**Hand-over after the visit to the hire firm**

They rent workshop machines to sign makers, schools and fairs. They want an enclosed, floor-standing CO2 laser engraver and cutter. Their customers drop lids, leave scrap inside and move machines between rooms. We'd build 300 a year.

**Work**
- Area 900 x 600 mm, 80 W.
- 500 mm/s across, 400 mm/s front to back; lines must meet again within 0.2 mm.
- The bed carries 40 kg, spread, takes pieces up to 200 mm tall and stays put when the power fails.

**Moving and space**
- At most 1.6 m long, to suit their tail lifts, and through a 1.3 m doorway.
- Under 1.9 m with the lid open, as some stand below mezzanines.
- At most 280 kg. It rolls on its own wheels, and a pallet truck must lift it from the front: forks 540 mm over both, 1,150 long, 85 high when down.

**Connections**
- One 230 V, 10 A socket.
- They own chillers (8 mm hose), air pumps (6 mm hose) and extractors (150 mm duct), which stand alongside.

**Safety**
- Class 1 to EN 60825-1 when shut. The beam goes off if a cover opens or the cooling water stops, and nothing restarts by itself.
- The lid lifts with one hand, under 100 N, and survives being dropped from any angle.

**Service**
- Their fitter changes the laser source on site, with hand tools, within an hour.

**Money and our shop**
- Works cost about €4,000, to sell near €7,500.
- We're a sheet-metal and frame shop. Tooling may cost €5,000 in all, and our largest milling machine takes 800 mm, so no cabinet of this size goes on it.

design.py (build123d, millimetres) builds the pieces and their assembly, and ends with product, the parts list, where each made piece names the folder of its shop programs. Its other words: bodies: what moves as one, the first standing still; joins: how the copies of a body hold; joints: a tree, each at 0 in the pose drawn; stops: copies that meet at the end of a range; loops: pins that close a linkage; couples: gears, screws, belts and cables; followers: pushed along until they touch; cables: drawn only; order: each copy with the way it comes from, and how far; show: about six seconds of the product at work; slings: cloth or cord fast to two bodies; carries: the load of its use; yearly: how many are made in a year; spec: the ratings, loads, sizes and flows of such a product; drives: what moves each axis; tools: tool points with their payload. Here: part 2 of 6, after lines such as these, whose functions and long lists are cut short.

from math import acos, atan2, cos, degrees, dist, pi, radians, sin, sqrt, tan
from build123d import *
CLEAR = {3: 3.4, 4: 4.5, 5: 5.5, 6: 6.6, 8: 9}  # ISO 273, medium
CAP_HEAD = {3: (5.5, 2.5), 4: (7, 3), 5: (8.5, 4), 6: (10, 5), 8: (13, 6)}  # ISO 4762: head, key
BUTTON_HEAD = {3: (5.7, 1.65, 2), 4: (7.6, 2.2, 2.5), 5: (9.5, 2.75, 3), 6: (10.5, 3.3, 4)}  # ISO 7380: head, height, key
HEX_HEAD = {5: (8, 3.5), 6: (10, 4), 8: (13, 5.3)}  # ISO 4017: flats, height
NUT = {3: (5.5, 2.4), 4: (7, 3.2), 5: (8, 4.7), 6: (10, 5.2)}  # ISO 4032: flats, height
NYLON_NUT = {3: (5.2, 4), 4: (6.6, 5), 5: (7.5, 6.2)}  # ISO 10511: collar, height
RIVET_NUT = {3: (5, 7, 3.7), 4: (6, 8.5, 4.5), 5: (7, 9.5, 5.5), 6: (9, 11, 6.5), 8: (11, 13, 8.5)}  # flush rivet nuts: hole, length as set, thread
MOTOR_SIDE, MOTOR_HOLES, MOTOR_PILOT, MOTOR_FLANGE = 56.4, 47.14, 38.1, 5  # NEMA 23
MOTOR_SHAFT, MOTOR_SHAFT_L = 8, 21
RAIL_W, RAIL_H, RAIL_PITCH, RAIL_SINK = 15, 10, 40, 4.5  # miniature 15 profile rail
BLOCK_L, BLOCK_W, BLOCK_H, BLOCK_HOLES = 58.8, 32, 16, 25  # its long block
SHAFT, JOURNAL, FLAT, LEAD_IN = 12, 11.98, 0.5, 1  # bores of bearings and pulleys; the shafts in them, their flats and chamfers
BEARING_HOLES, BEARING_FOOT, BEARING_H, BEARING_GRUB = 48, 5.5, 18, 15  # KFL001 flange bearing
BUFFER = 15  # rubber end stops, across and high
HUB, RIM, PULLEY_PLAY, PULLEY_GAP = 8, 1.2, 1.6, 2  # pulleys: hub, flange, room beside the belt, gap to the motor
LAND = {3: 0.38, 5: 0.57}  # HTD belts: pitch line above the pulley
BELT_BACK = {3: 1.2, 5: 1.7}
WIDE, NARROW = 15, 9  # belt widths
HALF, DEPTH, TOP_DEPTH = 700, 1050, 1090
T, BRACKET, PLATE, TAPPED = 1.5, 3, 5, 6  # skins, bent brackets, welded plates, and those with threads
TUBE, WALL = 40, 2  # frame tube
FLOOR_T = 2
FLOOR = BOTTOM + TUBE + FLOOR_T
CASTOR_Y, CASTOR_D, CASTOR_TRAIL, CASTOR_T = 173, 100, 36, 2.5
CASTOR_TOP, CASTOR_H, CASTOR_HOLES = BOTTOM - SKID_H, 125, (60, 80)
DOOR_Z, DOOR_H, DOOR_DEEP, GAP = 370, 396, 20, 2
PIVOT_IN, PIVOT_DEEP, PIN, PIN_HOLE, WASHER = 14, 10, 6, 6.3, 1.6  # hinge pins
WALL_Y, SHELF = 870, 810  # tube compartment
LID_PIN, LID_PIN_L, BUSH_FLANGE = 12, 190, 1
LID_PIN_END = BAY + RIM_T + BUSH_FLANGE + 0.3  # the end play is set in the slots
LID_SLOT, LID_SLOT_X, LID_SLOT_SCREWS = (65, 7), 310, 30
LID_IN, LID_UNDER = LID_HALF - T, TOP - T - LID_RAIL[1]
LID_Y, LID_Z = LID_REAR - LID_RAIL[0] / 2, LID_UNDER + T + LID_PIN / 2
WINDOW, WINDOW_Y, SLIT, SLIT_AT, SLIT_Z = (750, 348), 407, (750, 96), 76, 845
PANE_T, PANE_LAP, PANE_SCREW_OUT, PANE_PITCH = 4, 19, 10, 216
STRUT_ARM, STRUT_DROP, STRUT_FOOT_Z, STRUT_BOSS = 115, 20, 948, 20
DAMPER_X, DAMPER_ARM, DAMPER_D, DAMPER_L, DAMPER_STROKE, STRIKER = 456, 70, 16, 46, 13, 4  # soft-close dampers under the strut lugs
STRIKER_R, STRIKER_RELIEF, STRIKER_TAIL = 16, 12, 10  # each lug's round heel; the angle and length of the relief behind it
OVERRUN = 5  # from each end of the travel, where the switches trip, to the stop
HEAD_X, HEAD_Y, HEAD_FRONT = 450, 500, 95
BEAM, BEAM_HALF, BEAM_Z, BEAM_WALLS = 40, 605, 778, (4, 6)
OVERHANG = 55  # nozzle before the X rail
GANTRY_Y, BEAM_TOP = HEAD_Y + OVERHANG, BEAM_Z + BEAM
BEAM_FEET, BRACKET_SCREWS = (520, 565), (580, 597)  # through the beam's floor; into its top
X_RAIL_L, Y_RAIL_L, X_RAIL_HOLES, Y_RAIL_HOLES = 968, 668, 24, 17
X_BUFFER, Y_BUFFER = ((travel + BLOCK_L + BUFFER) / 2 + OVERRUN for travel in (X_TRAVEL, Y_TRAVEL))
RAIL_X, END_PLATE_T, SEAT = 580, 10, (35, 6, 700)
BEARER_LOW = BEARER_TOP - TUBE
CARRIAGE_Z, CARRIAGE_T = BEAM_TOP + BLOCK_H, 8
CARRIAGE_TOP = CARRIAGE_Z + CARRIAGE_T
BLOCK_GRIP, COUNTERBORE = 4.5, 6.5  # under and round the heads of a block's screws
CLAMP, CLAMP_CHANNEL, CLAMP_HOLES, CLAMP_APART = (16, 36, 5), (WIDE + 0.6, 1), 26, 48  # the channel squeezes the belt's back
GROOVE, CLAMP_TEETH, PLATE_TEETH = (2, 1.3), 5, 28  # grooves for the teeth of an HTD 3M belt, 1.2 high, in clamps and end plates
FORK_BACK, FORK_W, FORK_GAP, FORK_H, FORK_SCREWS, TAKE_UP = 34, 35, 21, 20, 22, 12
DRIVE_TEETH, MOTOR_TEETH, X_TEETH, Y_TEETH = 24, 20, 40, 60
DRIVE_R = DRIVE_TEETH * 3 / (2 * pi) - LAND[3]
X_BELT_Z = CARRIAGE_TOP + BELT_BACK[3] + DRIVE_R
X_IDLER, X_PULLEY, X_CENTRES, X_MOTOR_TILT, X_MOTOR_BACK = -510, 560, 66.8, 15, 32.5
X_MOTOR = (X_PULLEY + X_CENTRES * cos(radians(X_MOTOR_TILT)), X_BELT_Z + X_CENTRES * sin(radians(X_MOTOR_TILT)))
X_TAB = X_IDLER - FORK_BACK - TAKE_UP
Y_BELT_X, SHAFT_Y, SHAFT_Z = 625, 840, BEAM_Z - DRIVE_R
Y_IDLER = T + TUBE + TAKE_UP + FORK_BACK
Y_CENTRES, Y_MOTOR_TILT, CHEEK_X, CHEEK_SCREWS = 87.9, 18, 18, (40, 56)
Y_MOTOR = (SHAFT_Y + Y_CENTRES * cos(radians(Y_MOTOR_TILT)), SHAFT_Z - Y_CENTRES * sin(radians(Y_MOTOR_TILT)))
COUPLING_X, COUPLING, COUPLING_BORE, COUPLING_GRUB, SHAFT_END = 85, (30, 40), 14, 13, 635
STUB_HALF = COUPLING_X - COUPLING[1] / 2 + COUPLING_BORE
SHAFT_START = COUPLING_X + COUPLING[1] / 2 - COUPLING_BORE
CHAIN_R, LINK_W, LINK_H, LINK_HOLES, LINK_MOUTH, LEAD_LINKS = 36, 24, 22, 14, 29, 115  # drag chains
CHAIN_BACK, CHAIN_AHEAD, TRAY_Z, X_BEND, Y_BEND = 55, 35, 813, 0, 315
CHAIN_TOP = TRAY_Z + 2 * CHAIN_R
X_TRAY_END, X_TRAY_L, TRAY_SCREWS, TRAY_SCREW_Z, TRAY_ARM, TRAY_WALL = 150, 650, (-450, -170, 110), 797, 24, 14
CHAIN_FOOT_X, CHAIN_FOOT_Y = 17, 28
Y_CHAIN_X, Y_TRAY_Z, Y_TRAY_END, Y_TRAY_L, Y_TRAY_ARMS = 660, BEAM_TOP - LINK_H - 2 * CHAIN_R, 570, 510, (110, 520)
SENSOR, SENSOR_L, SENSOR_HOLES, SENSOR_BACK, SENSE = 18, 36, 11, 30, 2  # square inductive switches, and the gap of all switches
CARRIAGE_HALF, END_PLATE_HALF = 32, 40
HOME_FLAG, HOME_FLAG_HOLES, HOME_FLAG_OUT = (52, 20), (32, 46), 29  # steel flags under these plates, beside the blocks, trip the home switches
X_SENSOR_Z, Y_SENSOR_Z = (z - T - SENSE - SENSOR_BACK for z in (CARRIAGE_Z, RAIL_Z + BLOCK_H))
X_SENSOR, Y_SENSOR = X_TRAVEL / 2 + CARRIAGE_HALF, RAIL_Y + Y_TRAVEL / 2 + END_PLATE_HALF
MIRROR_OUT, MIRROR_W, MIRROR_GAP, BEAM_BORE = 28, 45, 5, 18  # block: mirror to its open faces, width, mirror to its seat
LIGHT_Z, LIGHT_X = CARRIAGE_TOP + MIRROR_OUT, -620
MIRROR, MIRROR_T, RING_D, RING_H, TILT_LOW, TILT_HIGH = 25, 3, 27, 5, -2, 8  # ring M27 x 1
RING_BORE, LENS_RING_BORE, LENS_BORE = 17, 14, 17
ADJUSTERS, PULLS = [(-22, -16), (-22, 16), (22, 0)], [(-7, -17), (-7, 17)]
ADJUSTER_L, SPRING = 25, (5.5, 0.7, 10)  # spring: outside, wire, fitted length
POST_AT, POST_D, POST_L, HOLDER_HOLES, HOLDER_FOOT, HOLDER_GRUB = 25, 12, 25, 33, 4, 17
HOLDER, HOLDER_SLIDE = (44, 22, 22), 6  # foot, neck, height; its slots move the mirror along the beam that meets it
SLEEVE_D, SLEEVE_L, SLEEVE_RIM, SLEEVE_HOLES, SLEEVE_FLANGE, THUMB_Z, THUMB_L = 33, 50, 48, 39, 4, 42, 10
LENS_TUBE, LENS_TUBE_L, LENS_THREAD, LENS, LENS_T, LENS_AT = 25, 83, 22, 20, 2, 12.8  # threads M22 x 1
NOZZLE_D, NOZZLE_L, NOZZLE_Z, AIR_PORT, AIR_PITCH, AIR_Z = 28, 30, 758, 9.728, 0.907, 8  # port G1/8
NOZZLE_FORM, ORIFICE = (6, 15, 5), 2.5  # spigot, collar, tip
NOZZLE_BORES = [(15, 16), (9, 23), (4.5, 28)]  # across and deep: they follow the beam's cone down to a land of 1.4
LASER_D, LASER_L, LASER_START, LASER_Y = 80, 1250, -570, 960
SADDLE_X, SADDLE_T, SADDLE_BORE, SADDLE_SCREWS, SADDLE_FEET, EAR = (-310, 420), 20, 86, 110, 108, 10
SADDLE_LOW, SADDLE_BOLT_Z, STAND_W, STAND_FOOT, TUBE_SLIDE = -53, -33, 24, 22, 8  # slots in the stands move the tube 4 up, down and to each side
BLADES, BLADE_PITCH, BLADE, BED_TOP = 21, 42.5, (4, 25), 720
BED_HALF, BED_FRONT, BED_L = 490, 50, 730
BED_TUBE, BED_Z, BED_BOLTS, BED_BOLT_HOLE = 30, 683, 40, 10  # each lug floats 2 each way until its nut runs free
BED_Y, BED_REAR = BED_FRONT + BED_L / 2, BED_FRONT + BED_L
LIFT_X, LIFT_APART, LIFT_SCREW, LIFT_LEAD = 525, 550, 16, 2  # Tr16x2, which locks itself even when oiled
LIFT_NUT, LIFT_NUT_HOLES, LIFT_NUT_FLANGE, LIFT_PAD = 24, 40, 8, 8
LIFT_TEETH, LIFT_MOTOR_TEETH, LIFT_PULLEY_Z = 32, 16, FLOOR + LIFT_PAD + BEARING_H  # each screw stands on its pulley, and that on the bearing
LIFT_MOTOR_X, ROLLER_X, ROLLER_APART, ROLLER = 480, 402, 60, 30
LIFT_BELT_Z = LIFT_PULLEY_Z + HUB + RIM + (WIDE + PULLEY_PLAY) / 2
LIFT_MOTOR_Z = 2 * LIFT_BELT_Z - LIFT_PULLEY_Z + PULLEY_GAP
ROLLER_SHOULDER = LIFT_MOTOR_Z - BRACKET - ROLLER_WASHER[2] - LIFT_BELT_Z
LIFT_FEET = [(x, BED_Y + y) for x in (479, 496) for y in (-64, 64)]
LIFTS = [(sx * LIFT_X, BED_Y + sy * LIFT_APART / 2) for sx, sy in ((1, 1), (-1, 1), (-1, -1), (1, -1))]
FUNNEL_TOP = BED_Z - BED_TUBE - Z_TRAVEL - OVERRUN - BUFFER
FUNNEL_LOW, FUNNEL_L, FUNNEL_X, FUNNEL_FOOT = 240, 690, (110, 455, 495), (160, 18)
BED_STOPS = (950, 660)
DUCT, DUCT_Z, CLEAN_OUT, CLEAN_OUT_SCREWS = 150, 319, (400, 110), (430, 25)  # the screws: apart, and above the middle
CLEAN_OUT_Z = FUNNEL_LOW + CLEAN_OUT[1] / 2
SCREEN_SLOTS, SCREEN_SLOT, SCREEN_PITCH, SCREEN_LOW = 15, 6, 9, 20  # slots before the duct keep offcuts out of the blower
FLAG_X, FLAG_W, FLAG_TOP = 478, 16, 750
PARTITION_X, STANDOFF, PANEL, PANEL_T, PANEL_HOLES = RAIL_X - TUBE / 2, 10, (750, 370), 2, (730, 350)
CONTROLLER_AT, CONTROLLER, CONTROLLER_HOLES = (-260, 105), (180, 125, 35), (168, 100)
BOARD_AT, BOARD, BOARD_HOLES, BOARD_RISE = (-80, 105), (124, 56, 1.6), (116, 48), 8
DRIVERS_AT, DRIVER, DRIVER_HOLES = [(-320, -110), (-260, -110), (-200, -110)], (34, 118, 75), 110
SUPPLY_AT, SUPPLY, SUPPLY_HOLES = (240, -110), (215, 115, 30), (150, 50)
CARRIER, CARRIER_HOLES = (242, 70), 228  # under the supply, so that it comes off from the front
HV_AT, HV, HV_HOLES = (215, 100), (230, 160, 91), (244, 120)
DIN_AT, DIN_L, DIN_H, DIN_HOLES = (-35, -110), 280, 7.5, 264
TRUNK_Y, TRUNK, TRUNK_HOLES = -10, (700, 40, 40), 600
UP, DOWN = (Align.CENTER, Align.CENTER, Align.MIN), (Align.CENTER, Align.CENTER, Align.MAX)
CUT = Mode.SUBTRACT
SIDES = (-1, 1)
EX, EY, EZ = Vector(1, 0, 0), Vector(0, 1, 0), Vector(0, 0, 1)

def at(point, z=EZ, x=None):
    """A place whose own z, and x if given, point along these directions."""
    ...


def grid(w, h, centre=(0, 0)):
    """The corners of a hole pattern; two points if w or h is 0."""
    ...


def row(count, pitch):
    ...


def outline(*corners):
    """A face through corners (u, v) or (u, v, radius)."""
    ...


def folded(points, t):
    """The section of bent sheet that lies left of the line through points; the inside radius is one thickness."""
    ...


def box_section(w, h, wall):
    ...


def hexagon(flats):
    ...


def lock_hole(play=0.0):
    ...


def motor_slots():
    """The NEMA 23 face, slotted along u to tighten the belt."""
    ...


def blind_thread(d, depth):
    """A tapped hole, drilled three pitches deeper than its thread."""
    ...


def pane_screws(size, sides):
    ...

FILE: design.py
def make_strut_lug():
    """Its tail lands on the damper with a round heel, which stays near the middle of the cap as the lid swings."""
    top, heel = LID_UNDER - LID_Z + STRUT_DROP, STRUT_ARM - DAMPER_ARM
    low, end = top - STRIKER, heel + STRIKER_TAIL
    tail = [(20, low, 4), (heel, low, STRIKER_R), (end, low + STRIKER_TAIL * tan(radians(STRIKER_RELIEF))), (end, top)]
    with BuildPart() as lug:
        extrude(Plane.YZ * outline((-22, top), (-9, -10, 6), (9, -10, 6), *tail), TAPPED / 2, both=True)
        with Locations(Plane.YZ):
            Hole(6 / 2)
    return lug.part


def pane(size, sides):
    with BuildPart() as sheet:
        with BuildSketch():
            RectangleRounded(size[0] + 2 * PANE_LAP, size[1] + 2 * PANE_LAP, 3)
            with Locations(*pane_screws(size, sides)):
                Circle(5.5 / 2, mode=CUT)  # the acrylic has room to grow
        extrude(amount=-PANE_T)
    return sheet.part


def make_main_window():
    return pane(WINDOW, True)


def make_narrow_window():
    return pane(SLIT, False)


def make_lid_pin():
    with BuildPart() as pin:
        Cylinder(LID_PIN / 2, LID_PIN_L, align=DOWN)
        chamfer(pin.edges().sort_by(Axis.Z)[-1], LEAD_IN)
        blind_thread(6, 10)
        with Locations(*[at((LID_PIN / 2, 0, LID_SLOT_X - LID_PIN_END + z), EX) for z in row(2, LID_SLOT_SCREWS)]):
            Hole(6 / 2)
    return pin.part


# ---------------------------------------------------------------- bed, lift and funnel
def make_bed_long_tube():
    with BuildPart() as tube:
        extrude(Plane.YZ * box_section(BED_TUBE, BED_TUBE, WALL), BED_HALF, both=True)
    return tube.part


def make_bed_side_tube():
    with BuildPart() as tube:
        extrude(Plane.XZ * box_section(BED_TUBE, BED_TUBE, WALL), BED_L / 2 - BED_TUBE, both=True)
        with Locations((0, 0, BED_TUBE / 2)), Locations(*grid(0, LIFT_APART)), Locations(*grid(0, BED_BOLTS)):
            Hole(RIVET_NUT[6][0] / 2, 2 * WALL)
    return tube.part


def make_comb():
    """The floors of its slots lie on z = 0."""
    with BuildPart() as strip:
        with BuildSketch(Plane.XZ):
            with Locations((0, -8)):
                Rectangle(BLADES * BLADE_PITCH, 44)
            with Locations((0, BLADE[1] / 2)), GridLocations(BLADE_PITCH, 0, BLADES, 1):
                Rectangle(BLADE[0] + 0.5, BLADE[1], mode=CUT)
        extrude(amount=BRACKET / 2, both=True)
    return strip.part


BLADE_SECTION = [(s * x, z) for s in SIDES for x, z in [(BLADE[0] / 2, 0), (BLADE[0] / 2, BLADE[1] - 5), (0.6, BLADE[1])][::s]]


def make_blade():
    with BuildPart() as blade:
        extrude(Plane.XZ * outline(*BLADE_SECTION), BED_L / 2 - 1, both=True)
    return blade.part


def make_blade_stop():
    """Keeps the blades from sliding out with the work."""
    with BuildPart() as strip:
        with BuildSketch(Plane.XZ):
            RectangleRounded(BLADES * BLADE_PITCH, 36, 3)
        extrude(amount=FLOOR_T / 2, both=True)
    return strip.part


def make_bed_flag():
    w, low = FLAG_W / 2, BED_Z - BED_TUBE
    with BuildPart() as flag:
        extrude(Plane.XZ * outline((-w, low), (w, low), (w, FLAG_TOP, 3), (-w, FLAG_TOP, 3)), BRACKET)
    return flag.part


def make_nut_lug():
    bolts = BED_HALF - BED_TUBE / 2 - LIFT_X
    with BuildPart() as lug:
        extrude(outline((bolts - 13, -32, 4), (24, -32, 12), (24, 32, 12), (bolts - 13, 32, 4)), PLATE)
        Hole(LIFT_NUT / 2 + 0.25)
        with Locations(*grid(0, LIFT_NUT_HOLES)):
            Hole(CLEAR[5] / 2)
        with Locations(*grid(0, BED_BOLTS, (bolts, 0))):
            Hole(BED_BOLT_HOLE / 2)
    return lug.part


def make_lift_motor_bracket():
    back, tip = LIFT_MOTOR_X + 48, LIFT_FEET[0][0] - 9
    with BuildPart() as bracket:
        extrude(Plane.XZ * folded([(tip, FLOOR), (back, FLOOR), (back, LIFT_MOTOR_Z), (ROLLER_X - 25, LIFT_MOTOR_Z)], BRACKET), 74, both=True)
        with BuildSketch(Plane.XY.offset(LIFT_MOTOR_Z)):
            with Locations(*grid(0, ROLLER_APART, (ROLLER_X, 0))):
                SlotCenterToCenter(16, CLEAR[8])
            with Locations(*grid(0, 150, (back - 115, 0))):
                RectangleRounded(200, 50, 5)  # lets a key reach the foot's screws
        extrude(amount=-BRACKET, mode=CUT)
        extrude(Pos(LIFT_MOTOR_X, 0, LIFT_MOTOR_Z) * motor_slots(), -BRACKET, mode=CUT)
        with Locations(*[(x, y - BED_Y, FLOOR) for x, y in LIFT_FEET]):
            Hole(CLEAR[5] / 2, 2 * BRACKET)
    return bracket.part


def make_funnel():
    low, high, lip = FUNNEL_X
    line = [(lip, FUNNEL_TOP), (high, FUNNEL_TOP), (low, FUNNEL_LOW), (-low, FUNNEL_LOW), (-high, FUNNEL_TOP), (-lip, FUNNEL_TOP)]
    with BuildPart() as sheet:
        extrude(Plane.XZ * folded(line, FLOOR_T), FUNNEL_L / 2, both=True)
        with Locations((0, 0, FUNNEL_TOP)), Locations(*grid(*BED_STOPS)):
            Hole(CLEAR[4] / 2, 2 * FLOOR_T)
    return sheet.part


def funnel_end():
    """Closes the funnel at y = 0, carries its lips under the bed's buffers, and stands on a foot that points to -y."""
    leg, high, lip = FUNNEL_FOOT[0] + 30, *FUNNEL_X[1:]
    half = [(leg, FLOOR + 20), (leg, FUNNEL_LOW + 20), (high, FUNNEL_TOP - 30), (lip, FUNNEL_TOP - 20), (lip, FUNNEL_TOP)]
    with BuildPart() as sheet:
        extrude(Plane.XZ * outline(*half, *[(-x, z) for x, z in half[::-1]]), FLOOR_T)
        extrude(Plane.YZ * folded([(-FUNNEL_FOOT[1] - 9, FLOOR), (0, FLOOR), (0, FLOOR + 20)], FLOOR_T), leg, both=True)
        with Locations(*[(s * FUNNEL_FOOT[0], -FUNNEL_FOOT[1], FLOOR) for s in SIDES]):
            Hole(CLEAR[5] / 2, 2 * FLOOR_T)
    return sheet.part


CLEAN_OUT_HOLES = grid(CLEAN_OUT_SCREWS[0], 0, (0, CLEAN_OUT_SCREWS[1]))


def make_funnel_front():
    """The opening follows the funnel's floor and sides, so that a rake draws the scrap straight out on each side of the mullion."""
    w, h = CLEAN_OUT[0] / 2, CLEAN_OUT[1] / 2
    low, high, _ = FUNNEL_X
    half = [(low, -h), (w, (w - low) * (FUNNEL_TOP - FUNNEL_LOW) / (high - low) - h, 5), (w, h, 5)]
    with BuildPart() as sheet:
        add(funnel_end())
        with BuildSketch(Plane.XZ), Locations((0, CLEAN_OUT_Z)):
            add(outline(*half, *[(-c[0], *c[1:]) for c in half[::-1]]))
            with Locations(*CLEAN_OUT_HOLES):
                Circle(RIVET_NUT[4][0] / 2)
        extrude(amount=FLOOR_T, mode=CUT)
    return sheet.part


def make_funnel_rear():
    with BuildPart() as sheet:
        add(funnel_end())
        with BuildSketch(Plane.XZ):
            for x in row(SCREEN_SLOTS, SCREEN_PITCH):
                reach = sqrt((DUCT / 2 - 2 * T) ** 2 - x**2)
                low, high = max(DUCT_Z - reach, FUNNEL_LOW + SCREEN_LOW), DUCT_Z + reach
                with Locations((x, (low + high) / 2)):
                    SlotOverall(high - low, SCREEN_SLOT, rotation=90)
        extrude(amount=FLOOR_T, mode=CUT)
    return sheet.part


def make_clean_out_cover():
    with BuildPart() as sheet:
        with BuildSketch():
            RectangleRounded(CLEAN_OUT_SCREWS[0] + 24, CLEAN_OUT[1] + 20, 5)
            with Locations(*CLEAN_OUT_HOLES):
                Circle(CLEAR[4] / 2, mode=CUT)
        extrude(amount=T)
    return sheet.part


def make_exhaust_duct():
    with BuildPart() as duct:
        Cylinder(DUCT / 2, TOP_DEPTH - BED_Y - FUNNEL_L / 2 - FLOOR_T - 1, align=DOWN)
        Hole(DUCT / 2 - T)
    return duct.part


# ---------------------------------------------------------------- Y drive
def cheek(rear):
    """A wall of the reducer, on x = 0 to 3, with its foot toward +x."""
    front, neck, top = SHAFT_Y - 34, BEARER_LOW + 12, SHAFT_Z + 22
    with BuildPart() as bracket:
        extrude(Plane.XZ.offset(-SHAFT_Y) * folded([(0, neck), (0, BEARER_LOW), (CHEEK_SCREWS[1] - CHEEK_X + 9, BEARER_LOW)], BRACKET), TUBE / 2, both=True)
        extrude(Plane.YZ * outline((SHAFT_Y - TUBE / 2, neck), (SHAFT_Y + TUBE / 2, neck), *rear, (SHAFT_Y + 34, top, 5), (front, top, 5), (front, neck + 20)), BRACKET)
        with Locations(at((0, SHAFT_Y, SHAFT_Z), EX, EY)):
            Hole(SHAFT / 2 + 1, 2 * BRACKET)
            with Locations(*grid(BEARING_HOLES, 0)):
                Hole(CLEAR[6] / 2, 2 * BRACKET)
        with Locations(*[(x - CHEEK_X, SHAFT_Y, BEARER_LOW) for x in CHEEK_SCREWS]):
            Hole(CLEAR[5] / 2, 2 * BRACKET)
    return bracket.part


def make_reducer_cheek():
    return cheek([(SHAFT_Y + 34, BEARER_LOW + 32)])


def make_reducer_motor_cheek():
    y, z = Y_MOTOR
    with BuildPart() as bracket:
        add(cheek([(SHAFT_Y + 34, BEARER_LOW + 24), (y - 36, z - 33), (y + 36, z - 33, 5), (y + 36, z + 33, 5)]))
        extrude(Plane.YZ * Pos(y, z) * motor_slots(), BRACKET, mode=CUT)
    return bracket.part


def flatted_shaft(length, flats):
    """Along x from 0, with flats on top between the given stations."""
    with BuildPart() as shaft:
        with Locations(Plane.YZ):
            Cylinder(JOURNAL / 2, length, align=UP)
        chamfer(shaft.edges().filter_by(GeomType.CIRCLE), LEAD_IN)
        for start, end in flats:
            with Locations(((start + end) / 2, 0, SHAFT / 2 - FLAT)):
                Box(end - start, SHAFT, FLAT, align=UP, mode=CUT)
    return shaft.part


HALF_SHAFT_L = SHAFT_END - SHAFT_START
HALF_SHAFT_FLATS, STUB_FLATS = [(0, 16), (HALF_SHAFT_L - 60, HALF_SHAFT_L)], [(0, 2 * STUB_HALF)]


def make_half_shaft():
    return flatted_shaft(HALF_SHAFT_L, HALF_SHAFT_FLATS)


def make_reducer_shaft():
    return flatted_shaft(2 * STUB_HALF, STUB_FLATS)


def make_idler_fork():
    """The idler turns about y; the belt leaves toward +x."""
    w, g = FORK_W / 2, FORK_GAP / 2
    with BuildPart() as fork:
        extrude(outline((-FORK_BACK, -w), (9, -w), (9, -g), (-17, -g, 5.5), (-17, g, 5.5), (9, g), (9, w), (-FORK_BACK, w)), FORK_H / 2, both=True)
        with Locations(at((0, -w, 0), -EY)):
            Hole(6.2 / 2, w)
        with Locations(at((0, w, 0), EY)):
            Hole(6 / 2, w)
        with Locations(*[at((-FORK_BACK, y, 0), -EX) for y in row(2, FORK_SCREWS)]):
            blind_thread(5, 13)
    return fork.part


def tooth_grooves(count):
    """Across a belt that runs along u."""
    with BuildSketch() as face:
        with GridLocations(3, 0, count, 1):
            SlotCenterToCenter(CLAMP_CHANNEL[0], GROOVE[0], rotation=90)
    return face.sketch


def make_belt_clamp():
    """Its grooves take the X belt's teeth; those of the Y belts point down, into the end plates."""
    with BuildPart() as clamp:
        Box(*CLAMP, align=UP)
        fillet(clamp.edges().filter_by(Axis.Z), 2)
        Box(CLAMP[0], *CLAMP_CHANNEL, align=UP, mode=CUT)
        extrude(tooth_grooves(CLAMP_TEETH), CLAMP_CHANNEL[1] + GROOVE[1], mode=CUT)
        with Locations(*grid(0, CLAMP_HOLES)):
            Hole(CLEAR[3] / 2)
    return clamp.part


# ---------------------------------------------------------------- gantry
def beam_section():
    with BuildSketch() as face:
        RectangleRounded(BEAM, BEAM, 1)
        RectangleRounded(BEAM - 2 * BEAM_WALLS[0], BEAM - 2 * BEAM_WALLS[1], 2, mode=CUT)
    return face.sketch


def make_gantry_beam():
    middle = BEAM_Z + BEAM / 2
    with BuildPart() as beam:
        extrude(Plane.YZ * beam_section(), BEAM_HALF, both=True)
        with Locations((0, 0, BEAM / 2)):
            with GridLocations(RAIL_PITCH, 0, X_RAIL_HOLES, 1):
                Hole(3 / 2, BEAM / 2)
            with Locations(*grid(2 * X_BUFFER, 0)):
                Hole(4 / 2, BEAM / 2)
            with Locations(*[(s * x, 0) for s in SIDES for x in BRACKET_SCREWS]):
                Hole(5 / 2, BEAM / 2)
            with Locations(*[(s * x, 0) for s in SIDES for x in BEAM_FEET]):
                CounterBoreHole(CLEAR[5] / 2, CLEAR[8] / 2, BEAM / 2, BEAM)  # the head passes the top and bears on the floor
        with Locations(*[at((x, BEAM / 2, TRAY_SCREW_Z - middle), EY) for x in TRAY_SCREWS]):
            Hole(4 / 2, BEAM / 2)
        with Locations(*[at((X_SENSOR + x, BEAM / 2, X_SENSOR_Z - middle), EY) for x in row(2, SENSOR_HOLES)]):
            Hole(3 / 2, BEAM / 2)
    return beam.part


def make_end_plate():
    """The Y block lies under its origin; +x points outward."""
    inner, outer, w = BEAM_FEET[0] - RAIL_X - 12, Y_BELT_X - RAIL_X + 20, END_PLATE_HALF
    with BuildPart() as plate:
        extrude(outline((inner, -w, 12), (outer, -w, 4), (outer, w, 4), (inner, w, 12)), END_PLATE_T)
        with Locations((0, 0, END_PLATE_T)):
            with Locations(*grid(BLOCK_HOLES, BLOCK_HOLES)):
                CounterBoreHole(CLEAR[3] / 2, COUNTERBORE / 2, END_PLATE_T - BLOCK_GRIP)
            with Locations(*[(x - RAIL_X, 0) for x in BEAM_FEET]):
                Hole(5 / 2)
            with Locations(*grid(CLAMP_HOLES, CLAMP_APART, (Y_BELT_X - RAIL_X, 0)), *[(-HOME_FLAG_OUT, w - back) for back in HOME_FLAG_HOLES]):
                Hole(3 / 2)
        extrude(Pos(Y_BELT_X - RAIL_X, 0, END_PLATE_T) * Rot(0, 0, 90) * tooth_grooves(PLATE_TEETH), -GROOVE[1], mode=CUT)
    return plate.part


def make_home_flag():
    """Its leading edge lies on x = 0."""
    with BuildPart() as flag:
        with BuildSketch():
            RectangleRounded(*HOME_FLAG, 2, align=(Align.MAX, Align.CENTER))
            with Locations(*[(-back, 0) for back in HOME_FLAG_HOLES]):
                Circle(CLEAR[3] / 2, mode=CUT)
        extrude(amount=-T)
    return flag.part


def make_x_drive_bracket():
    """Stands on the beam's right end, with y = 0 over the rail."""
    start, end = X_PULLEY - 22, Y_CHAIN_X + 15
    with BuildPart() as bracket:
        extrude(Plane.YZ.offset(start) * folded([(-BEAM / 2, BEAM_TOP), (X_MOTOR_BACK, BEAM_TOP), (X_MOTOR_BACK, X_MOTOR[1] + 33)], BRACKET), end - start)
        extrude(Plane.XZ.offset(-X_MOTOR_BACK) * Pos(*X_MOTOR) * motor_slots(), BRACKET, mode=CUT)
        with Locations(at((X_PULLEY, X_MOTOR_BACK, X_BELT_Z), EY)):
            Hole(8.2 / 2, 2 * BRACKET)
        with Locations(*[(x, 0, BEAM_TOP) for x in BRACKET_SCREWS]):
            Hole(CLEAR[5] / 2, 2 * BRACKET)
        with Locations((Y_CHAIN_X, 0, BEAM_TOP)), Locations(*grid(LINK_HOLES, 0)):
            Hole(CLEAR[4] / 2, 2 * BRACKET)
    return bracket.part


def make_x_idler_bracket():
    """Stands on the beam's left end; its arm carries the second mirror."""
    x, y = HOLDERS[1][0], HOLDERS[1][1] - GANTRY_Y
    root = X_TAB - 20
    with BuildPart() as bracket:
        extrude(Plane.XZ * folded([(root, BEAM_TOP), (X_TAB, BEAM_TOP), (X_TAB, X_BELT_Z + FORK_H / 2)], BRACKET), BEAM / 2, both=True)
        extrude(Plane.XY.offset(BEAM_TOP) * outline((root, BEAM / 2), (x - 26, BEAM / 2, 5), (x - 26, y - 24, 10), (root, y - 24, 10)), BRACKET)
        with Locations(*[at((X_TAB, v, X_BELT_Z), EX) for v in row(2, FORK_SCREWS)], *[(-u, 0, BEAM_TOP) for u in BRACKET_SCREWS]):
            Hole(CLEAR[5] / 2, 2 * BRACKET)
        with Locations((x, y, BEAM_TOP)), Locations(*grid(HOLDER_HOLES, 0)):
            Hole(RIVET_NUT[4][0] / 2, 2 * BRACKET)
    return bracket.part


def chain_tray(length):
    """A trough toward +x, in which a drag chain lies; its end link is screwed down at the origin."""
    w = LINK_W / 2 + 0.4 + FLOOR_T
    with BuildPart() as sheet:
        extrude(Plane.YZ.offset(-TRAY_ARM / 2) * folded([(-w, TRAY_WALL), (-w, -FLOOR_T), (w, -FLOOR_T), (w, TRAY_WALL)], FLOOR_T), length, dir=EX)
        with Locations(*grid(0, LINK_HOLES)):
            Hole(CLEAR[4] / 2, 2 * FLOOR_T)
    return sheet.part


def make_x_chain_tray():
    return chain_tray(X_TRAY_L)


def make_y_chain_tray():
    return chain_tray(Y_TRAY_L)


def make_tray_bracket():
    """Its leg lies against y = 0, and a trough's floor is at z = 0."""
    hole = TRAY_SCREW_Z - TRAY_Z
    with BuildPart() as bracket:
        extrude(Plane.YZ * folded([(CHAIN_BACK + (LINK_W - BEAM) / 2, -FLOOR_T), (0, -FLOOR_T), (0, hole - 9)], FLOOR_T), TRAY_ARM / 2, both=True)
        with Locations(at((0, 0, hole), EY)):
            Hole(CLEAR[4] / 2, 2 * FLOOR_T)
    return bracket.part


# ---------------------------------------------------------------- head and optics
def make_carriage_plate():
    w, nose = CARRIAGE_HALF, SLEEVE_RIM / 2
    with BuildPart() as plate:
        extrude(outline((-nose, -OVERHANG - nose, 4), (nose, -OVERHANG - nose, 4), (w, -22), (w, 42, 4), (-w, 42, 4), (-w, -22)), CARRIAGE_T)
        with Locations((0, 0, CARRIAGE_T)):
            with Locations(*grid(BLOCK_HOLES, BLOCK_HOLES)):
                CounterBoreHole(CLEAR[3] / 2, COUNTERBORE / 2, CARRIAGE_T - BLOCK_GRIP)
            with Locations(*grid(CLAMP_APART, CLAMP_HOLES), *[(w - back, HOME_FLAG_OUT) for back in HOME_FLAG_HOLES]):
                Hole(3 / 2)
            with Locations(*grid(LINK_HOLES, 0, (CHAIN_FOOT_X, CHAIN_FOOT_Y))):
                Hole(4 / 2)
            with Locations((0, -OVERHANG)):
                Hole(LENS_TUBE / 2 + 0.5)
                with Locations(*grid(0, SLEEVE_HOLES)):
                    Hole(CLEAR[3] / 2)
    return plate.part


def make_chain_bracket():
    rise = CHAIN_FOOT_Y + 13
    line = [(CHAIN_FOOT_Y - 7, CARRIAGE_TOP), (rise, CARRIAGE_TOP), (rise, CHAIN_TOP - FLOOR_T), (CHAIN_BACK + 15, CHAIN_TOP - FLOOR_T)]
    with BuildPart() as bracket:
        extrude(Plane.YZ.offset(CHAIN_FOOT_X - LINK_HOLES) * folded(line, FLOOR_T), 40, dir=EX)
        with Locations((CHAIN_FOOT_X, CHAIN_FOOT_Y, CARRIAGE_TOP)), Locations(*grid(LINK_HOLES, 0)):
            Hole(CLEAR[4] / 2, 2 * FLOOR_T)
        with Locations((CHAIN_AHEAD, CHAIN_BACK, CHAIN_TOP)), Locations(*grid(0, LINK_HOLES)):
            Hole(CLEAR[4] / 2, 2 * FLOOR_T)
    return bracket.part


MIRROR_APEX = MIRROR_OUT * sqrt(2)
MIRROR_SECTION = [(-30, -MIRROR_GAP), (-30, 30 - MIRROR_APEX), (0, -MIRROR_APEX), (30, 30 - MIRROR_APEX), (30, -MIRROR_GAP)]
MOUNTS = [at((LIGHT_X, LASER_Y, LIGHT_Z), (-1, 1, 0), (-1, -1, 0)),
          at((LIGHT_X, HEAD_Y, LIGHT_Z), (-1, -1, 0), (1, -1, 0)),
          at((HEAD_X, HEAD_Y, LIGHT_Z), (1, 0, 1), (1, 0, -1))]
POST_ON_BLOCK = at((0, -MIRROR_W / 2, -POST_AT), EY)
HOLDERS = [(*tuple((m * POST_ON_BLOCK).position)[:2], z) for m, z in zip(MOUNTS, (SHELF, BEAM_TOP + BRACKET))]


def make_mirror_block():
    """The mirror's face lies at the origin and looks along -z; the beam passes the two slanted faces."""
    faces = [at(Vector(s, 0, -1).normalized() * MIRROR_OUT, (s, 0, -1), EY) for s in SIDES]
    with BuildPart() as block:
        extrude(Plane.XZ * outline(*MIRROR_SECTION), MIRROR_W / 2, both=True)
        for face in faces:
            with Locations(face):
                Hole(BEAM_BORE / 2, MIRROR_OUT + MIRROR_GAP)
        with Locations(faces[1]), Locations(*grid(SLEEVE_HOLES, 0)):
            blind_thread(3, 9)
        with Locations((0, 0, -MIRROR_GAP)), Locations(*PULLS):
            blind_thread(3, 9)
        with Locations(at((0, -MIRROR_W / 2, -POST_AT), -EY)):
            blind_thread(6, 8.5)
    return block.part


def make_mirror_plate():
    with BuildPart() as plate:
        with BuildSketch(Plane.XY.offset(TILT_LOW)):
            RectangleRounded(56, MIRROR_W, 3)
        extrude(amount=TILT_HIGH - TILT_LOW)
        Hole(MIRROR / 2 - 1.5)
        Cylinder(MIRROR / 2 + 0.1, TILT_HIGH, align=UP, mode=CUT)
        with Locations((0, 0, TILT_HIGH)):
            CounterBoreHole(RING_D / 2 - 0.5, RING_D / 2, RING_H + 0.5, RING_H + 2)
            with Locations(*ADJUSTERS):
                Hole(4 / 2)
            with Locations(*PULLS):
                Hole(CLEAR[3] / 2)
    return plate.part


def threaded_ring(d, bore):
    with BuildPart() as ring:
        Cylinder(d / 2, RING_H, align=UP)
        Hole(bore / 2)
        with Locations(*grid((d + bore - 1) / 2, 0)):
            Hole(1.5 / 2)  # for a pin spanner
    return ring.part


def make_mirror_ring():
    return threaded_ring(RING_D, RING_BORE)


def make_lens_ring():
    return threaded_ring(LENS_THREAD, LENS_RING_BORE)


def make_mirror_spring():
    with BuildPart() as spring:
        Cylinder(SPRING[0] / 2, SPRING[2], align=UP)
        Hole(SPRING[0] / 2 - SPRING[1])
    return spring.part


def turned(*profile):
    """A round piece from its half section, (radius, z)."""
    with BuildPart() as piece:
        revolve(Plane.XZ * outline(*profile), Axis.Z)
    return piece.part


def make_mirror_post():
    r = POST_D / 2 - 0.025
    return turned((0, -POST_L), (r, -POST_L), (r, 0), (2.3, 0), (2.3, 2), (3, 2), (3, 6.3), (2.3, 7), (0, 7))  # stud M6


def make_post_holder():
    foot, neck, top = HOLDER[0] / 2, HOLDER[1] / 2, HOLDER[2]
    with BuildPart() as holder:
        add(turned((POST_D / 2, 0), (foot, 0), (foot, HOLDER_FOOT), (neck, HOLDER_FOOT), (neck, top - 0.5), (neck - 0.5, top), (POST_D / 2, top)))
        with BuildSketch(), Locations(*grid(HOLDER_HOLES, 0)):
            SlotCenterToCenter(HOLDER_SLIDE, CLEAR[4], rotation=90)
        extrude(amount=HOLDER_FOOT, mode=CUT)
        with Locations(at((0, -neck, HOLDER_GRUB), -EY)):
            Hole(4 / 2, 8)
    return holder.part


def make_head_sleeve():
    bore, r, rim = LENS_TUBE / 2, SLEEVE_D / 2, SLEEVE_RIM / 2
    with BuildPart() as sleeve:
        add(turned((bore, 0), (bore, -SLEEVE_L), (r - 0.5, -SLEEVE_L), (r, 0.5 - SLEEVE_L), (r, -SLEEVE_FLANGE), (rim, -SLEEVE_FLANGE), (rim, 0)))
        with Locations(*grid(0, SLEEVE_HOLES)):
            Hole(CLEAR[3] / 2)
        with Locations(at((0, -r, -THUMB_Z), -EY)):
            Hole(4 / 2, 8)
    return sleeve.part


def make_lens_tube():
    r, thread, seat, bore, top = LENS_TUBE / 2 - 0.04, LENS_THREAD / 2, LENS / 2 + 0.1, LENS_BORE / 2, LENS_AT + LENS_T
    return turned((thread, 0), (r, 0), (r, LENS_TUBE_L - 0.5), (r - 0.5, LENS_TUBE_L), (bore, LENS_TUBE_L), (bore, top), (seat, top),
                  (seat, LENS_AT + 0.5), (thread + 0.1, LENS_AT + 0.5), (thread + 0.1, LENS_AT - 1.5), (thread, LENS_AT - 1.5))


def make_nozzle():
    r, thread = NOZZLE_D / 2, LENS_THREAD / 2
    spigot, collar, tip = NOZZLE_FORM
    inside = [(NOZZLE_BORES[0][0] / 2, spigot)]
    for (d, depth), (onward, _) in zip(NOZZLE_BORES, [*NOZZLE_BORES[1:], (ORIFICE, NOZZLE_L)]):
        inside += [(d / 2, -depth), (onward / 2, -depth - (d - onward) / 2 / tan(radians(118 / 2)))]
    with BuildPart() as nozzle:
        add(turned((ORIFICE / 2, -NOZZLE_L), (tip / 2, -NOZZLE_L), (r, -collar), (r, 0), (thread - 0.7, 0), (thread - 0.7, 2), (thread, 2), (thread, spigot - 0.7),
                   (thread - 0.7, spigot), *inside))
        with Locations(at((r, 0, -AIR_Z), EX)):
            Hole(AIR_PORT / 2, r - 4)
    return nozzle.part


def make_tube_saddle():
    """The tube runs along z through the origin; +y is up."""
    w = SADDLE_SCREWS / 2 + 7
    with BuildPart() as saddle:
        extrude(outline((-w, SADDLE_LOW, 3), (w, SADDLE_LOW, 3), (w, 0), (-w, 0)), SADDLE_T / 2, both=True)
        Hole(SADDLE_BORE / 2)
        with Locations(*[at((x, 0, 0), EY) for x in row(2, SADDLE_SCREWS)]):
            blind_thread(5, 17)
        with Locations(*grid(SADDLE_FEET, 0, (0, SADDLE_BOLT_Z))):
            Hole(CLEAR[5] / 2)
    return saddle.part


def make_tube_stand():
    """A saddle is bolted against x = 0; the foot points to -x."""
    high = LIGHT_Z + SADDLE_BOLT_Z - SHELF
    with BuildPart() as stand:
        extrude(Plane.XZ * folded([(-STAND_FOOT - 9, 0), (0, 0), (0, high + 13)], BRACKET), STAND_W / 2, both=True)
        with BuildSketch(Plane.XY.shift_origin((-STAND_FOOT, 0, 0)), Plane.YZ.shift_origin((0, 0, high))):
            SlotCenterToCenter(TUBE_SLIDE, CLEAR[5], rotation=90)
        extrude(amount=BRACKET, both=True, mode=CUT)
    return stand.part


def make_tube_cap():
    w, r = SADDLE_SCREWS / 2 + 7, SADDLE_BORE / 2 + 8
    with BuildPart() as cap:
        extrude(outline((-w, 0), (w, 0), (w, 2 * EAR), (r - 4, 2 * EAR, 3.5), (r - 24, r, 25), (24 - r, r, 25), (4 - r, 2 * EAR, 3.5), (-w, 2 * EAR)), SADDLE_T / 2, both=True)
        Hole(SADDLE_BORE / 2)
        with Locations(*[at((x, 2 * EAR, 0), EY) for x in row(2, SADDLE_SCREWS)]):
            Hole(CLEAR[5] / 2, 2 * EAR)
    return cap.part


# ---------------------------------------------------------------- electrics
DEVICE_SCREWS = [*grid(*CONTROLLER_HOLES, CONTROLLER_AT), *[p for c in DRIVERS_AT for p in grid(0, DRIVER_HOLES, c)],
                 *grid(*HV_HOLES, HV_AT), *grid(TRUNK_HOLES, 0, (0, TRUNK_Y)), *grid(CARRIER_HOLES, 0, SUPPLY_AT)]
DIN_SCREWS = grid(DIN_HOLES, 0, DIN_AT)


def make_electronics_plate():
    with BuildPart() as sheet:
        with BuildSketch():
            RectangleRounded(*PANEL, 5)
        extrude(amount=-PANEL_T)
        with Locations(*grid(*PANEL_HOLES)):
            Hole(CLEAR[5] / 2)
        with Locations(*grid(*SUPPLY_HOLES, SUPPLY_AT)):
            Hole(CLEAR[8] / 2)  # room for the heads under the supply's carrier
        with Locations(*DEVICE_SCREWS, *DIN_SCREWS):
            Hole(RIVET_NUT[4][0] / 2)
        with Locations(*grid(*BOARD_HOLES, BOARD_AT)):
            Hole(RIVET_NUT[3][0] / 2)
    return sheet.part


def make_supply_carrier():
    with BuildPart() as sheet:
        with BuildSketch():
            RectangleRounded(*CARRIER, 5)
        extrude(amount=PANEL_T)
        with Locations(*grid(*SUPPLY_HOLES), *grid(CARRIER_HOLES, 0)):
            Hole(CLEAR[4] / 2)
    return sheet.part


def make_interlock_board():
    with BuildPart() as board:
        Box(*BOARD, align=UP)
        with Locations(*grid(*BOARD_HOLES)):
            Hole(3.2 / 2)
    return board.part


# ---------------------------------------------------------------- bought: fasteners
def make_cap_screw(d, length):
    head, key = CAP_HEAD[d]
    with BuildPart() as screw:
        Cylinder(head / 2, d, align=UP)
        Cylinder(d / 2, length, align=DOWN)
        extrude(Pos(0, 0, d) * hexagon(key), -0.55 * d, mode=CUT)
    return screw.part


def make_button_screw(d, length):
    head, high, key = BUTTON_HEAD[d]
    with BuildPart() as screw:
        add(turned((0, -length), (d / 2, -length), (d / 2, 0), (head / 2, 0), (head / 2, 0.15 * high), (0.42 * head, 0.55 * high), (0.62 * key, high), (0, high)))
        extrude(Pos(0, 0, high) * hexagon(key), -0.6 * high, mode=CUT)
    return screw.part


def make_hex_screw(d, length):
    flats, high = HEX_HEAD[d]
    with BuildPart() as screw:
        extrude(hexagon(flats), high)
        Cylinder(d / 2, length, align=DOWN)
    return screw.part


def make_set_screw(d, length):
    with BuildPart() as screw:
        Cylinder(d / 2, length, align=DOWN)
        chamfer(screw.edges().sort_by(Axis.Z)[0], 0.5)
        extrude(hexagon(d / 2), -d / 2, mode=CUT)
    return screw.part


def ring_nut(d, flats, high):
    with BuildPart() as nut:
        extrude(hexagon(flats), high)
        Hole(d / 2)
    return nut.part


def make_nut(d):
    return ring_nut(d, *NUT[d])


def make_nylon_nut(d):
    collar, high = NYLON_NUT[d]
    with BuildPart() as nut:
        Cylinder(collar / 2, high, align=UP)
        chamfer(nut.edges().sort_by(Axis.Z)[-1], 0.4)
        add(make_nut(d))
        Hole(d / 2)
    return nut.part


def make_dome_nut():
    with BuildPart() as nut:
        Cylinder(3.3, 8, align=UP)
        fillet(nut.edges().sort_by(Axis.Z)[-1], 3.1)
        extrude(hexagon(NUT[4][0]), NUT[4][1])
        Cylinder(4 / 2, 4.8, align=UP, mode=CUT)
    return nut.part


def make_rivet_nut(d):
    """Without its small sunk head, and the bulge that setting raises behind the wall."""
    hole, length, threaded = RIVET_NUT[d]
    neck = d / 2 + 0.35
    return turned((neck, 0), (hole / 2, 0), (hole / 2, 0.4 - length), (hole / 2 - 0.4, -length), (d / 2, -length), (d / 2, threaded - length), (neck, threaded - length))


def make_spring_pin(length):
    return turned((1.8, 0), (PIN / 2 - 0.4, 0), (PIN / 2, 1), (PIN / 2, length - 1), (PIN / 2 - 0.4, length), (1.8, length))


def make_washer(bore, outside, thick):
    return turned((bore / 2, 0), (outside / 2, 0), (outside / 2, thick), (bore / 2, thick))


def make_standoff(d, flats, high):
    with BuildPart() as standoff:
        extrude(hexagon(flats), high)
        Cylinder(d / 2, d + 5, align=DOWN)
        with Locations((0, 0, high)):
            Hole(d / 2, high - 2)
    return standoff.part


def make_thumb_screw(length):
    with BuildPart() as screw:
        Cylinder(10 / 2, 8, align=UP)
        with PolarLocations(5.2, 12):
            Cylinder(0.6, 8, align=UP, mode=CUT)
        Cylinder(4 / 2, length, align=DOWN)
    return screw.part


def make_adjuster_nut():
    with BuildPart() as nut:
        add(turned((2, 0), (3.5, 0), (3.5, 3), (5.5, 3), (5.5, 7), (2, 7)))
        with PolarLocations(5.7, 12):
            Cylinder(0.6, 7, align=UP, mode=CUT)
    return nut.part


# ---------------------------------------------------------------- bought: guides and drives
def rail_section(play):
    w, n, h = RAIL_W / 2 + play, RAIL_W / 2 - 1.2 + play, RAIL_H + play
    half = [(w, 0), (w, 4.5), (n, 5.8), (n, 6.8), (w, 8), (w, h)]
    return Plane.YZ * outline(*half, *[(-y, z) for y, z in half[::-1]])


def make_rail(length, holes):
    with BuildPart() as rail:
        extrude(rail_section(0), length / 2, both=True)
        with Locations((0, 0, RAIL_H)), GridLocations(RAIL_PITCH, 0, holes, 1):
            CounterBoreHole(3.5 / 2, 6 / 2, RAIL_SINK)
    return rail.part


def make_rail_block():
    with BuildPart() as block:
        with Locations((0, 0, 4)):
            Box(43.4, BLOCK_W, BLOCK_H - 4, align=UP)
            Box(BLOCK_L, BLOCK_W - 1, BLOCK_H - 4.6, align=UP)  # end caps with wipers
        extrude(rail_section(0.05), BLOCK_L, both=True, mode=CUT)
        with Locations((0, 0, BLOCK_H)), Locations(*grid(BLOCK_HOLES, BLOCK_HOLES)):
            Hole(3 / 2, 4.5)
    return block.part


def make_buffer():
    return turned((0, -6), (2, -6), (2, 0), (BUFFER / 2, 0), (BUFFER / 2, BUFFER), (0, BUFFER))

def make_motor(length):
    """The flange's face lies on z = 0; the plug is on the -y side."""
    with BuildPart() as motor:
        Box(MOTOR_SIDE, MOTOR_SIDE, length, align=DOWN)
        chamfer(motor.edges().filter_by(Axis.Z), 2)
        with BuildSketch(Plane.XY.offset(-MOTOR_FLANGE)), Locations(*grid(MOTOR_SIDE, MOTOR_SIDE)):
            RectangleRounded(19.5, 19.5, 5)  # room for the screws
        extrude(amount=-length, mode=CUT)
        Cylinder(MOTOR_PILOT / 2, 1.6, align=UP)
        with Locations((0, -MOTOR_SIDE / 2, 8 - length)):
            Box(16, 8, 9)
        with Locations(*grid(MOTOR_HOLES, MOTOR_HOLES)):
            Hole(5.2 / 2)
        Hole(MOTOR_SHAFT / 2 + 0.03, length - 4)
        with Locations((0, 0, -length / 2)):
            Cylinder(15.2, length - 23.8, mode=CUT)  # the stator's bore
    return motor.part


def make_rotor(length):
    with BuildPart() as rotor:
        with Locations((0, 0, MOTOR_SHAFT_L)):
            Cylinder(MOTOR_SHAFT / 2, MOTOR_SHAFT_L + length - 5, align=DOWN)
        with Locations((0, 0, -length / 2)):
            Cylinder(15, length - 24)
        with Locations((MOTOR_SHAFT / 2, 0, MOTOR_SHAFT_L)):
            Box(2 * FLAT, MOTOR_SHAFT, 18, align=DOWN, mode=CUT)
    return rotor.part


def radius_of(teeth, pitch):
    return teeth * pitch / (2 * pi) - LAND[pitch]


def toothed_rim(teeth, pitch, width):
    """Teeth between two flanges, the belt's middle on z = 0."""
    r, face = radius_of(teeth, pitch), width + PULLEY_PLAY
    with BuildPart() as rim:
        with BuildSketch():
            Circle(r)
            with PolarLocations(r - 0.1 * pitch, teeth):
                Circle(0.32 * pitch, mode=CUT)
        extrude(amount=face / 2, both=True)
        with Locations(*[(0, 0, z) for z in row(2, face + RIM)]):
            Cylinder(r + 2, RIM)
    return rim.part


def belt_middle(width):
    """From the end of a pulley's hub."""
    return HUB + RIM + (width + PULLEY_PLAY) / 2


def make_pulley(teeth, pitch, width, bore):
    with BuildPart() as pulley:
        Cylinder(bore / 2 + 4, HUB, align=UP)
        with Locations((0, 0, belt_middle(width))):
            add(toothed_rim(teeth, pitch, width))
        Hole(bore / 2)
        with Locations(at((0, 0, HUB / 2), EX)):
            Cylinder(4 / 2, bore, align=UP, mode=CUT)
    return pulley.part


def inner_rings(bore, start, end, play=0.0):
    """The inner rings and spacer of a pulley's two ball bearings, as one sleeve with a rib for the balls."""
    r = 6 + play
    return turned((bore / 2, start), (r, start), (r, -4 - play), (r + 1.5, -4 - play), (r + 1.5, 4 + play), (r, 4 + play), (r, end), (bore / 2, end))


def make_idler():
    with BuildPart() as idler:
        add(toothed_rim(DRIVE_TEETH, 3, WIDE))
        add(inner_rings(0, -WIDE, WIDE, 0.03), mode=CUT)
    return idler.part


def make_idler_bearing():
    return inner_rings(6.1, -FORK_GAP / 2, FORK_GAP / 2)


X_SHORT_BELT = X_MOTOR_BACK - PULLEY_GAP - belt_middle(NARROW)  # behind the long belt


def make_x_step_pulley():
    with BuildPart() as pulley:
        add(toothed_rim(DRIVE_TEETH, 3, WIDE))
        with Locations((0, 0, X_SHORT_BELT)):
            add(toothed_rim(X_TEETH, 3, NARROW))
        add(inner_rings(0, -WIDE, X_MOTOR_BACK, 0.03), mode=CUT)
    return pulley.part


def make_x_pulley_axle():
    return inner_rings(8, -FORK_GAP / 2, X_MOTOR_BACK - BRACKET)


def make_tension_roller():
    with BuildPart() as roller:
        Cylinder(ROLLER / 2, WIDE + 3)
        add(inner_rings(0, -WIDE, WIDE, 0.03), mode=CUT)
    return roller.part


def make_roller_axle():
    return inner_rings(8, -10, ROLLER_SHOULDER)


def belt_face(wheels, grow):
    """The area inside a line drawn anticlockwise round wheels (u, v, radius); a negative radius presses on the belt's back."""
    runs = []
    for a, b in zip(wheels, wheels[1:] + wheels[:1]):
        angle = atan2(b[1] - a[1], b[0] - a[0]) - acos((a[2] - b[2]) / dist(a[:2], b[:2]))
        runs.append([Vector(w[:2]) + Vector(cos(angle), sin(angle)) * (w[2] + grow) for w in (a, b)])
    with BuildSketch() as face:
        with BuildLine():
            for (start, end), (onward, _) in zip(runs, runs[1:] + runs[:1]):
                Line(start, end)
                TangentArc(end, onward, tangent=end - start)
        make_face()
    return face.sketch


def make_belt(wheels, pitch, width):
    """The belt's back and cords without its teeth, and an open belt closed between its two clamps."""
    with BuildPart() as belt:
        extrude(belt_face(wheels, BELT_BACK[pitch]), width / 2, both=True)
        extrude(belt_face(wheels, 0), width, both=True, mode=CUT)
    return belt.part


def make_x_belt():
    return make_belt([(X_IDLER, X_BELT_Z, DRIVE_R), (X_PULLEY, X_BELT_Z, DRIVE_R)], 3, WIDE)


def make_x_motor_belt():
    return make_belt([(X_PULLEY, X_BELT_Z, radius_of(X_TEETH, 3)), (*X_MOTOR, radius_of(MOTOR_TEETH, 3))], 3, NARROW)


def make_y_belt():
    return make_belt([(Y_IDLER, SHAFT_Z, DRIVE_R), (SHAFT_Y, SHAFT_Z, DRIVE_R)], 3, WIDE)


def make_y_motor_belt():
    return make_belt([(SHAFT_Y, SHAFT_Z, radius_of(Y_TEETH, 3)), (*Y_MOTOR, radius_of(MOTOR_TEETH, 3))], 3, NARROW)


def make_lift_belt():
    first, second = [(x, y, -ROLLER / 2 - BELT_BACK[5]) for x, y in grid(0, ROLLER_APART, (ROLLER_X, BED_Y))]
    screws = [(x, y, radius_of(LIFT_TEETH, 5)) for x, y in LIFTS]
    return make_belt([*screws, first, (LIFT_MOTOR_X, BED_Y, radius_of(LIFT_MOTOR_TEETH, 5)), second], 5, WIDE)


def bearing_insert(play):
    r = SHAFT / 2 + 4 + play
    return turned((0, 1), (r, 1), (r, 3 - play), (r + 2, 3 - play), (r + 2, 9 + play), (r, 9 + play), (r, BEARING_H), (0, BEARING_H))


def make_bearing_housing():
    with BuildPart() as housing:
        extrude(outline((-44, 0, 7), (0, -21, 18), (44, 0, 7), (0, 21, 18)), BEARING_FOOT)
        Cylinder(35 / 2, 11.5, align=UP)
        Box(63, 40, 2 * BEARING_H, mode=Mode.INTERSECT)
        Hole(SHAFT / 2 + 4.03)
        add(bearing_insert(0.03), mode=CUT)
        with Locations(*grid(BEARING_HOLES, 0)):
            Hole(CLEAR[6] / 2)
    return housing.part


def make_bearing_ring():
    with BuildPart() as ring:
        add(bearing_insert(0))
        Hole(SHAFT / 2)
        with Locations(at((0, 0, BEARING_GRUB), EX)):
            Cylinder(4 / 2, SHAFT, align=UP, mode=CUT)
    return ring.part


def make_coupling():
    with BuildPart() as coupling:
        Cylinder(COUPLING[0] / 2, COUPLING[1])
        with PolarLocations(COUPLING[0] / 2, 6, 30):
            Box(2, 4, 10, mode=CUT)  # the spider's arms lie between the jaws
        for s in SIDES:
            with Locations((0, 0, s * COUPLING[1] / 2)):
                Hole(SHAFT / 2, COUPLING_BORE)
            with Locations(at((0, 0, s * COUPLING_GRUB), EX)):
                Cylinder(4 / 2, COUPLING[0], align=UP, mode=CUT)
    return coupling.part


LIFT_FOOT = FLOOR + LIFT_PAD
LIFT_THREAD = (LIFT_BELT_Z + (WIDE + PULLEY_PLAY) / 2 + RIM, BEARER_LOW - TAPPED)  # with its foot unscrewed a screw rises 7, and the belt slips under it
LIFT_NUT_TOP = BEARER_LOW - TAPPED - OVERRUN - BED_Z


def make_lift_screw():
    low, high = LIFT_THREAD
    r, journal, foot, tip = LIFT_SCREW / 2, JOURNAL / 2, LIFT_FOOT + 1, BEARER_LOW + BEARING_H + 2
    with BuildPart() as screw:
        add(turned((0, foot), (journal - 0.5, foot), (journal, foot + 0.5), (journal, low), (r, low), (r, high), (journal, high), (journal, tip - 0.5), (journal - 0.5, tip), (0, tip)))
        with Locations((SHAFT / 2, 0, low - 15), (SHAFT / 2, 0, tip + 12)):
            Box(2 * FLAT, SHAFT, 21, align=DOWN, mode=CUT)
    return screw.part


def make_lift_nut():
    r, body = LIFT_SCREW / 2, LIFT_NUT / 2
    with BuildPart() as nut:
        add(turned((r, -18), (body, -18), (body, -LIFT_NUT_FLANGE), (25, -LIFT_NUT_FLANGE), (25, 0), (body, 0), (body, LIFT_NUT_TOP), (r, LIFT_NUT_TOP)))
        with Locations(*grid(0, LIFT_NUT_HOLES)):
            Hole(5 / 2)
    return nut.part


def link_section(z):
    with BuildSketch(Plane.YZ) as face, Locations((0, z)):
        RectangleRounded(LINK_W, LINK_H, 2.5)
        Rectangle(LINK_W - 5, LINK_H - 4, mode=CUT)
    return face.sketch


def make_chain_end():
    """A drag chain's end link: screwed down at the origin, its mouth toward +x."""
    with BuildPart() as link:
        extrude(Pos(LINK_MOUTH, 0, 0) * link_section(LINK_H / 2), -20)
        with Locations((2, 0, 0)):
            Box(18, LINK_W - 3.6, 2, align=UP)
        with Locations(*grid(0, LINK_HOLES)):
            Hole(CLEAR[4] / 2)
    return link.part


def make_chain_bend():
    """The links in a drag chain's bend and the five that lead into it, as one piece that bulges toward +x."""
    with BuildPart() as bend:
        revolve(link_section(CHAIN_R), Axis.Y, 180)
        extrude(link_section(-CHAIN_R), -LEAD_LINKS)
        with Locations(Plane.XZ), PolarLocations(CHAIN_R + LINK_H / 2, 6, -75, 180):
            Box(12, 4, LINK_W, mode=CUT)  # the links gape
    return bend.part


# ---------------------------------------------------------------- bought: cabinet hardware
CASTOR_AXLE = (0, -CASTOR_TRAIL, CASTOR_D / 2 - CASTOR_H)


def make_castor_plate():
    with BuildPart() as plate:
        with BuildSketch():
            RectangleRounded(85, 100, 6)
            with Locations(*grid(*CASTOR_HOLES)):
                Circle(8.2 / 2, mode=CUT)
        extrude(amount=-CASTOR_T)
        add(turned((0, -1), (19, -1), (23, -7), (5, -7), (5, -14.1), (8, -14.1), (6, -17), (0, -17)))  # upper race and king pin
    return plate.part


def make_castor_fork():
    _, y, z = CASTOR_AXLE
    with BuildPart() as fork:
        extrude(Plane.YZ * outline((25, -11.5), (-25, -11.5), (y - 12, z - 10, 8), (y + 8, z - 10, 8), (25, -22)), 25, both=True)
        with Locations((0, 0, -14)):
            Box(45, 2 * CASTOR_D, CASTOR_H, align=DOWN, mode=CUT)
        add(turned((0, -7.05), (23, -7.05), (25, -11.5), (0, -11.5)))  # lower race
        Hole(5.05, 15)
        with Locations(at(CASTOR_AXLE, EX)):
            Cylinder(5, 63)
        for s in SIDES:
            extrude(at((s * 25, y, z), EX * s) * hexagon(16), 5)
    return fork.part


def make_brake_castor_fork():
    with BuildPart() as fork:
        add(make_castor_fork())
        extrude(Plane.YZ * folded([(-24, -11.5), (-72, -11.5), (-105, -24)], CASTOR_T), 15, both=True)
    return fork.part


def make_castor_wheel():
    r = CASTOR_D / 2
    half = [(5.05, 22.3), (12, 22.3), (12, 8), (r - 12, 8), (r - 10, 20), (r, 20, 5)]
    return turned(*half, *[(c[0], -c[1], *c[2:]) for c in half[::-1]])


LOCK_L = DOOR_DEEP + BRACKET + 0.5


def make_lock_barrel():
    with BuildPart() as barrel:
        Cone(23 / 2, 20 / 2, 2.5, align=UP)
        extrude(lock_hole(0.2), -LOCK_L)
        CounterBoreHole(11.1 / 2, 13.1 / 2, 2)
    return barrel.part
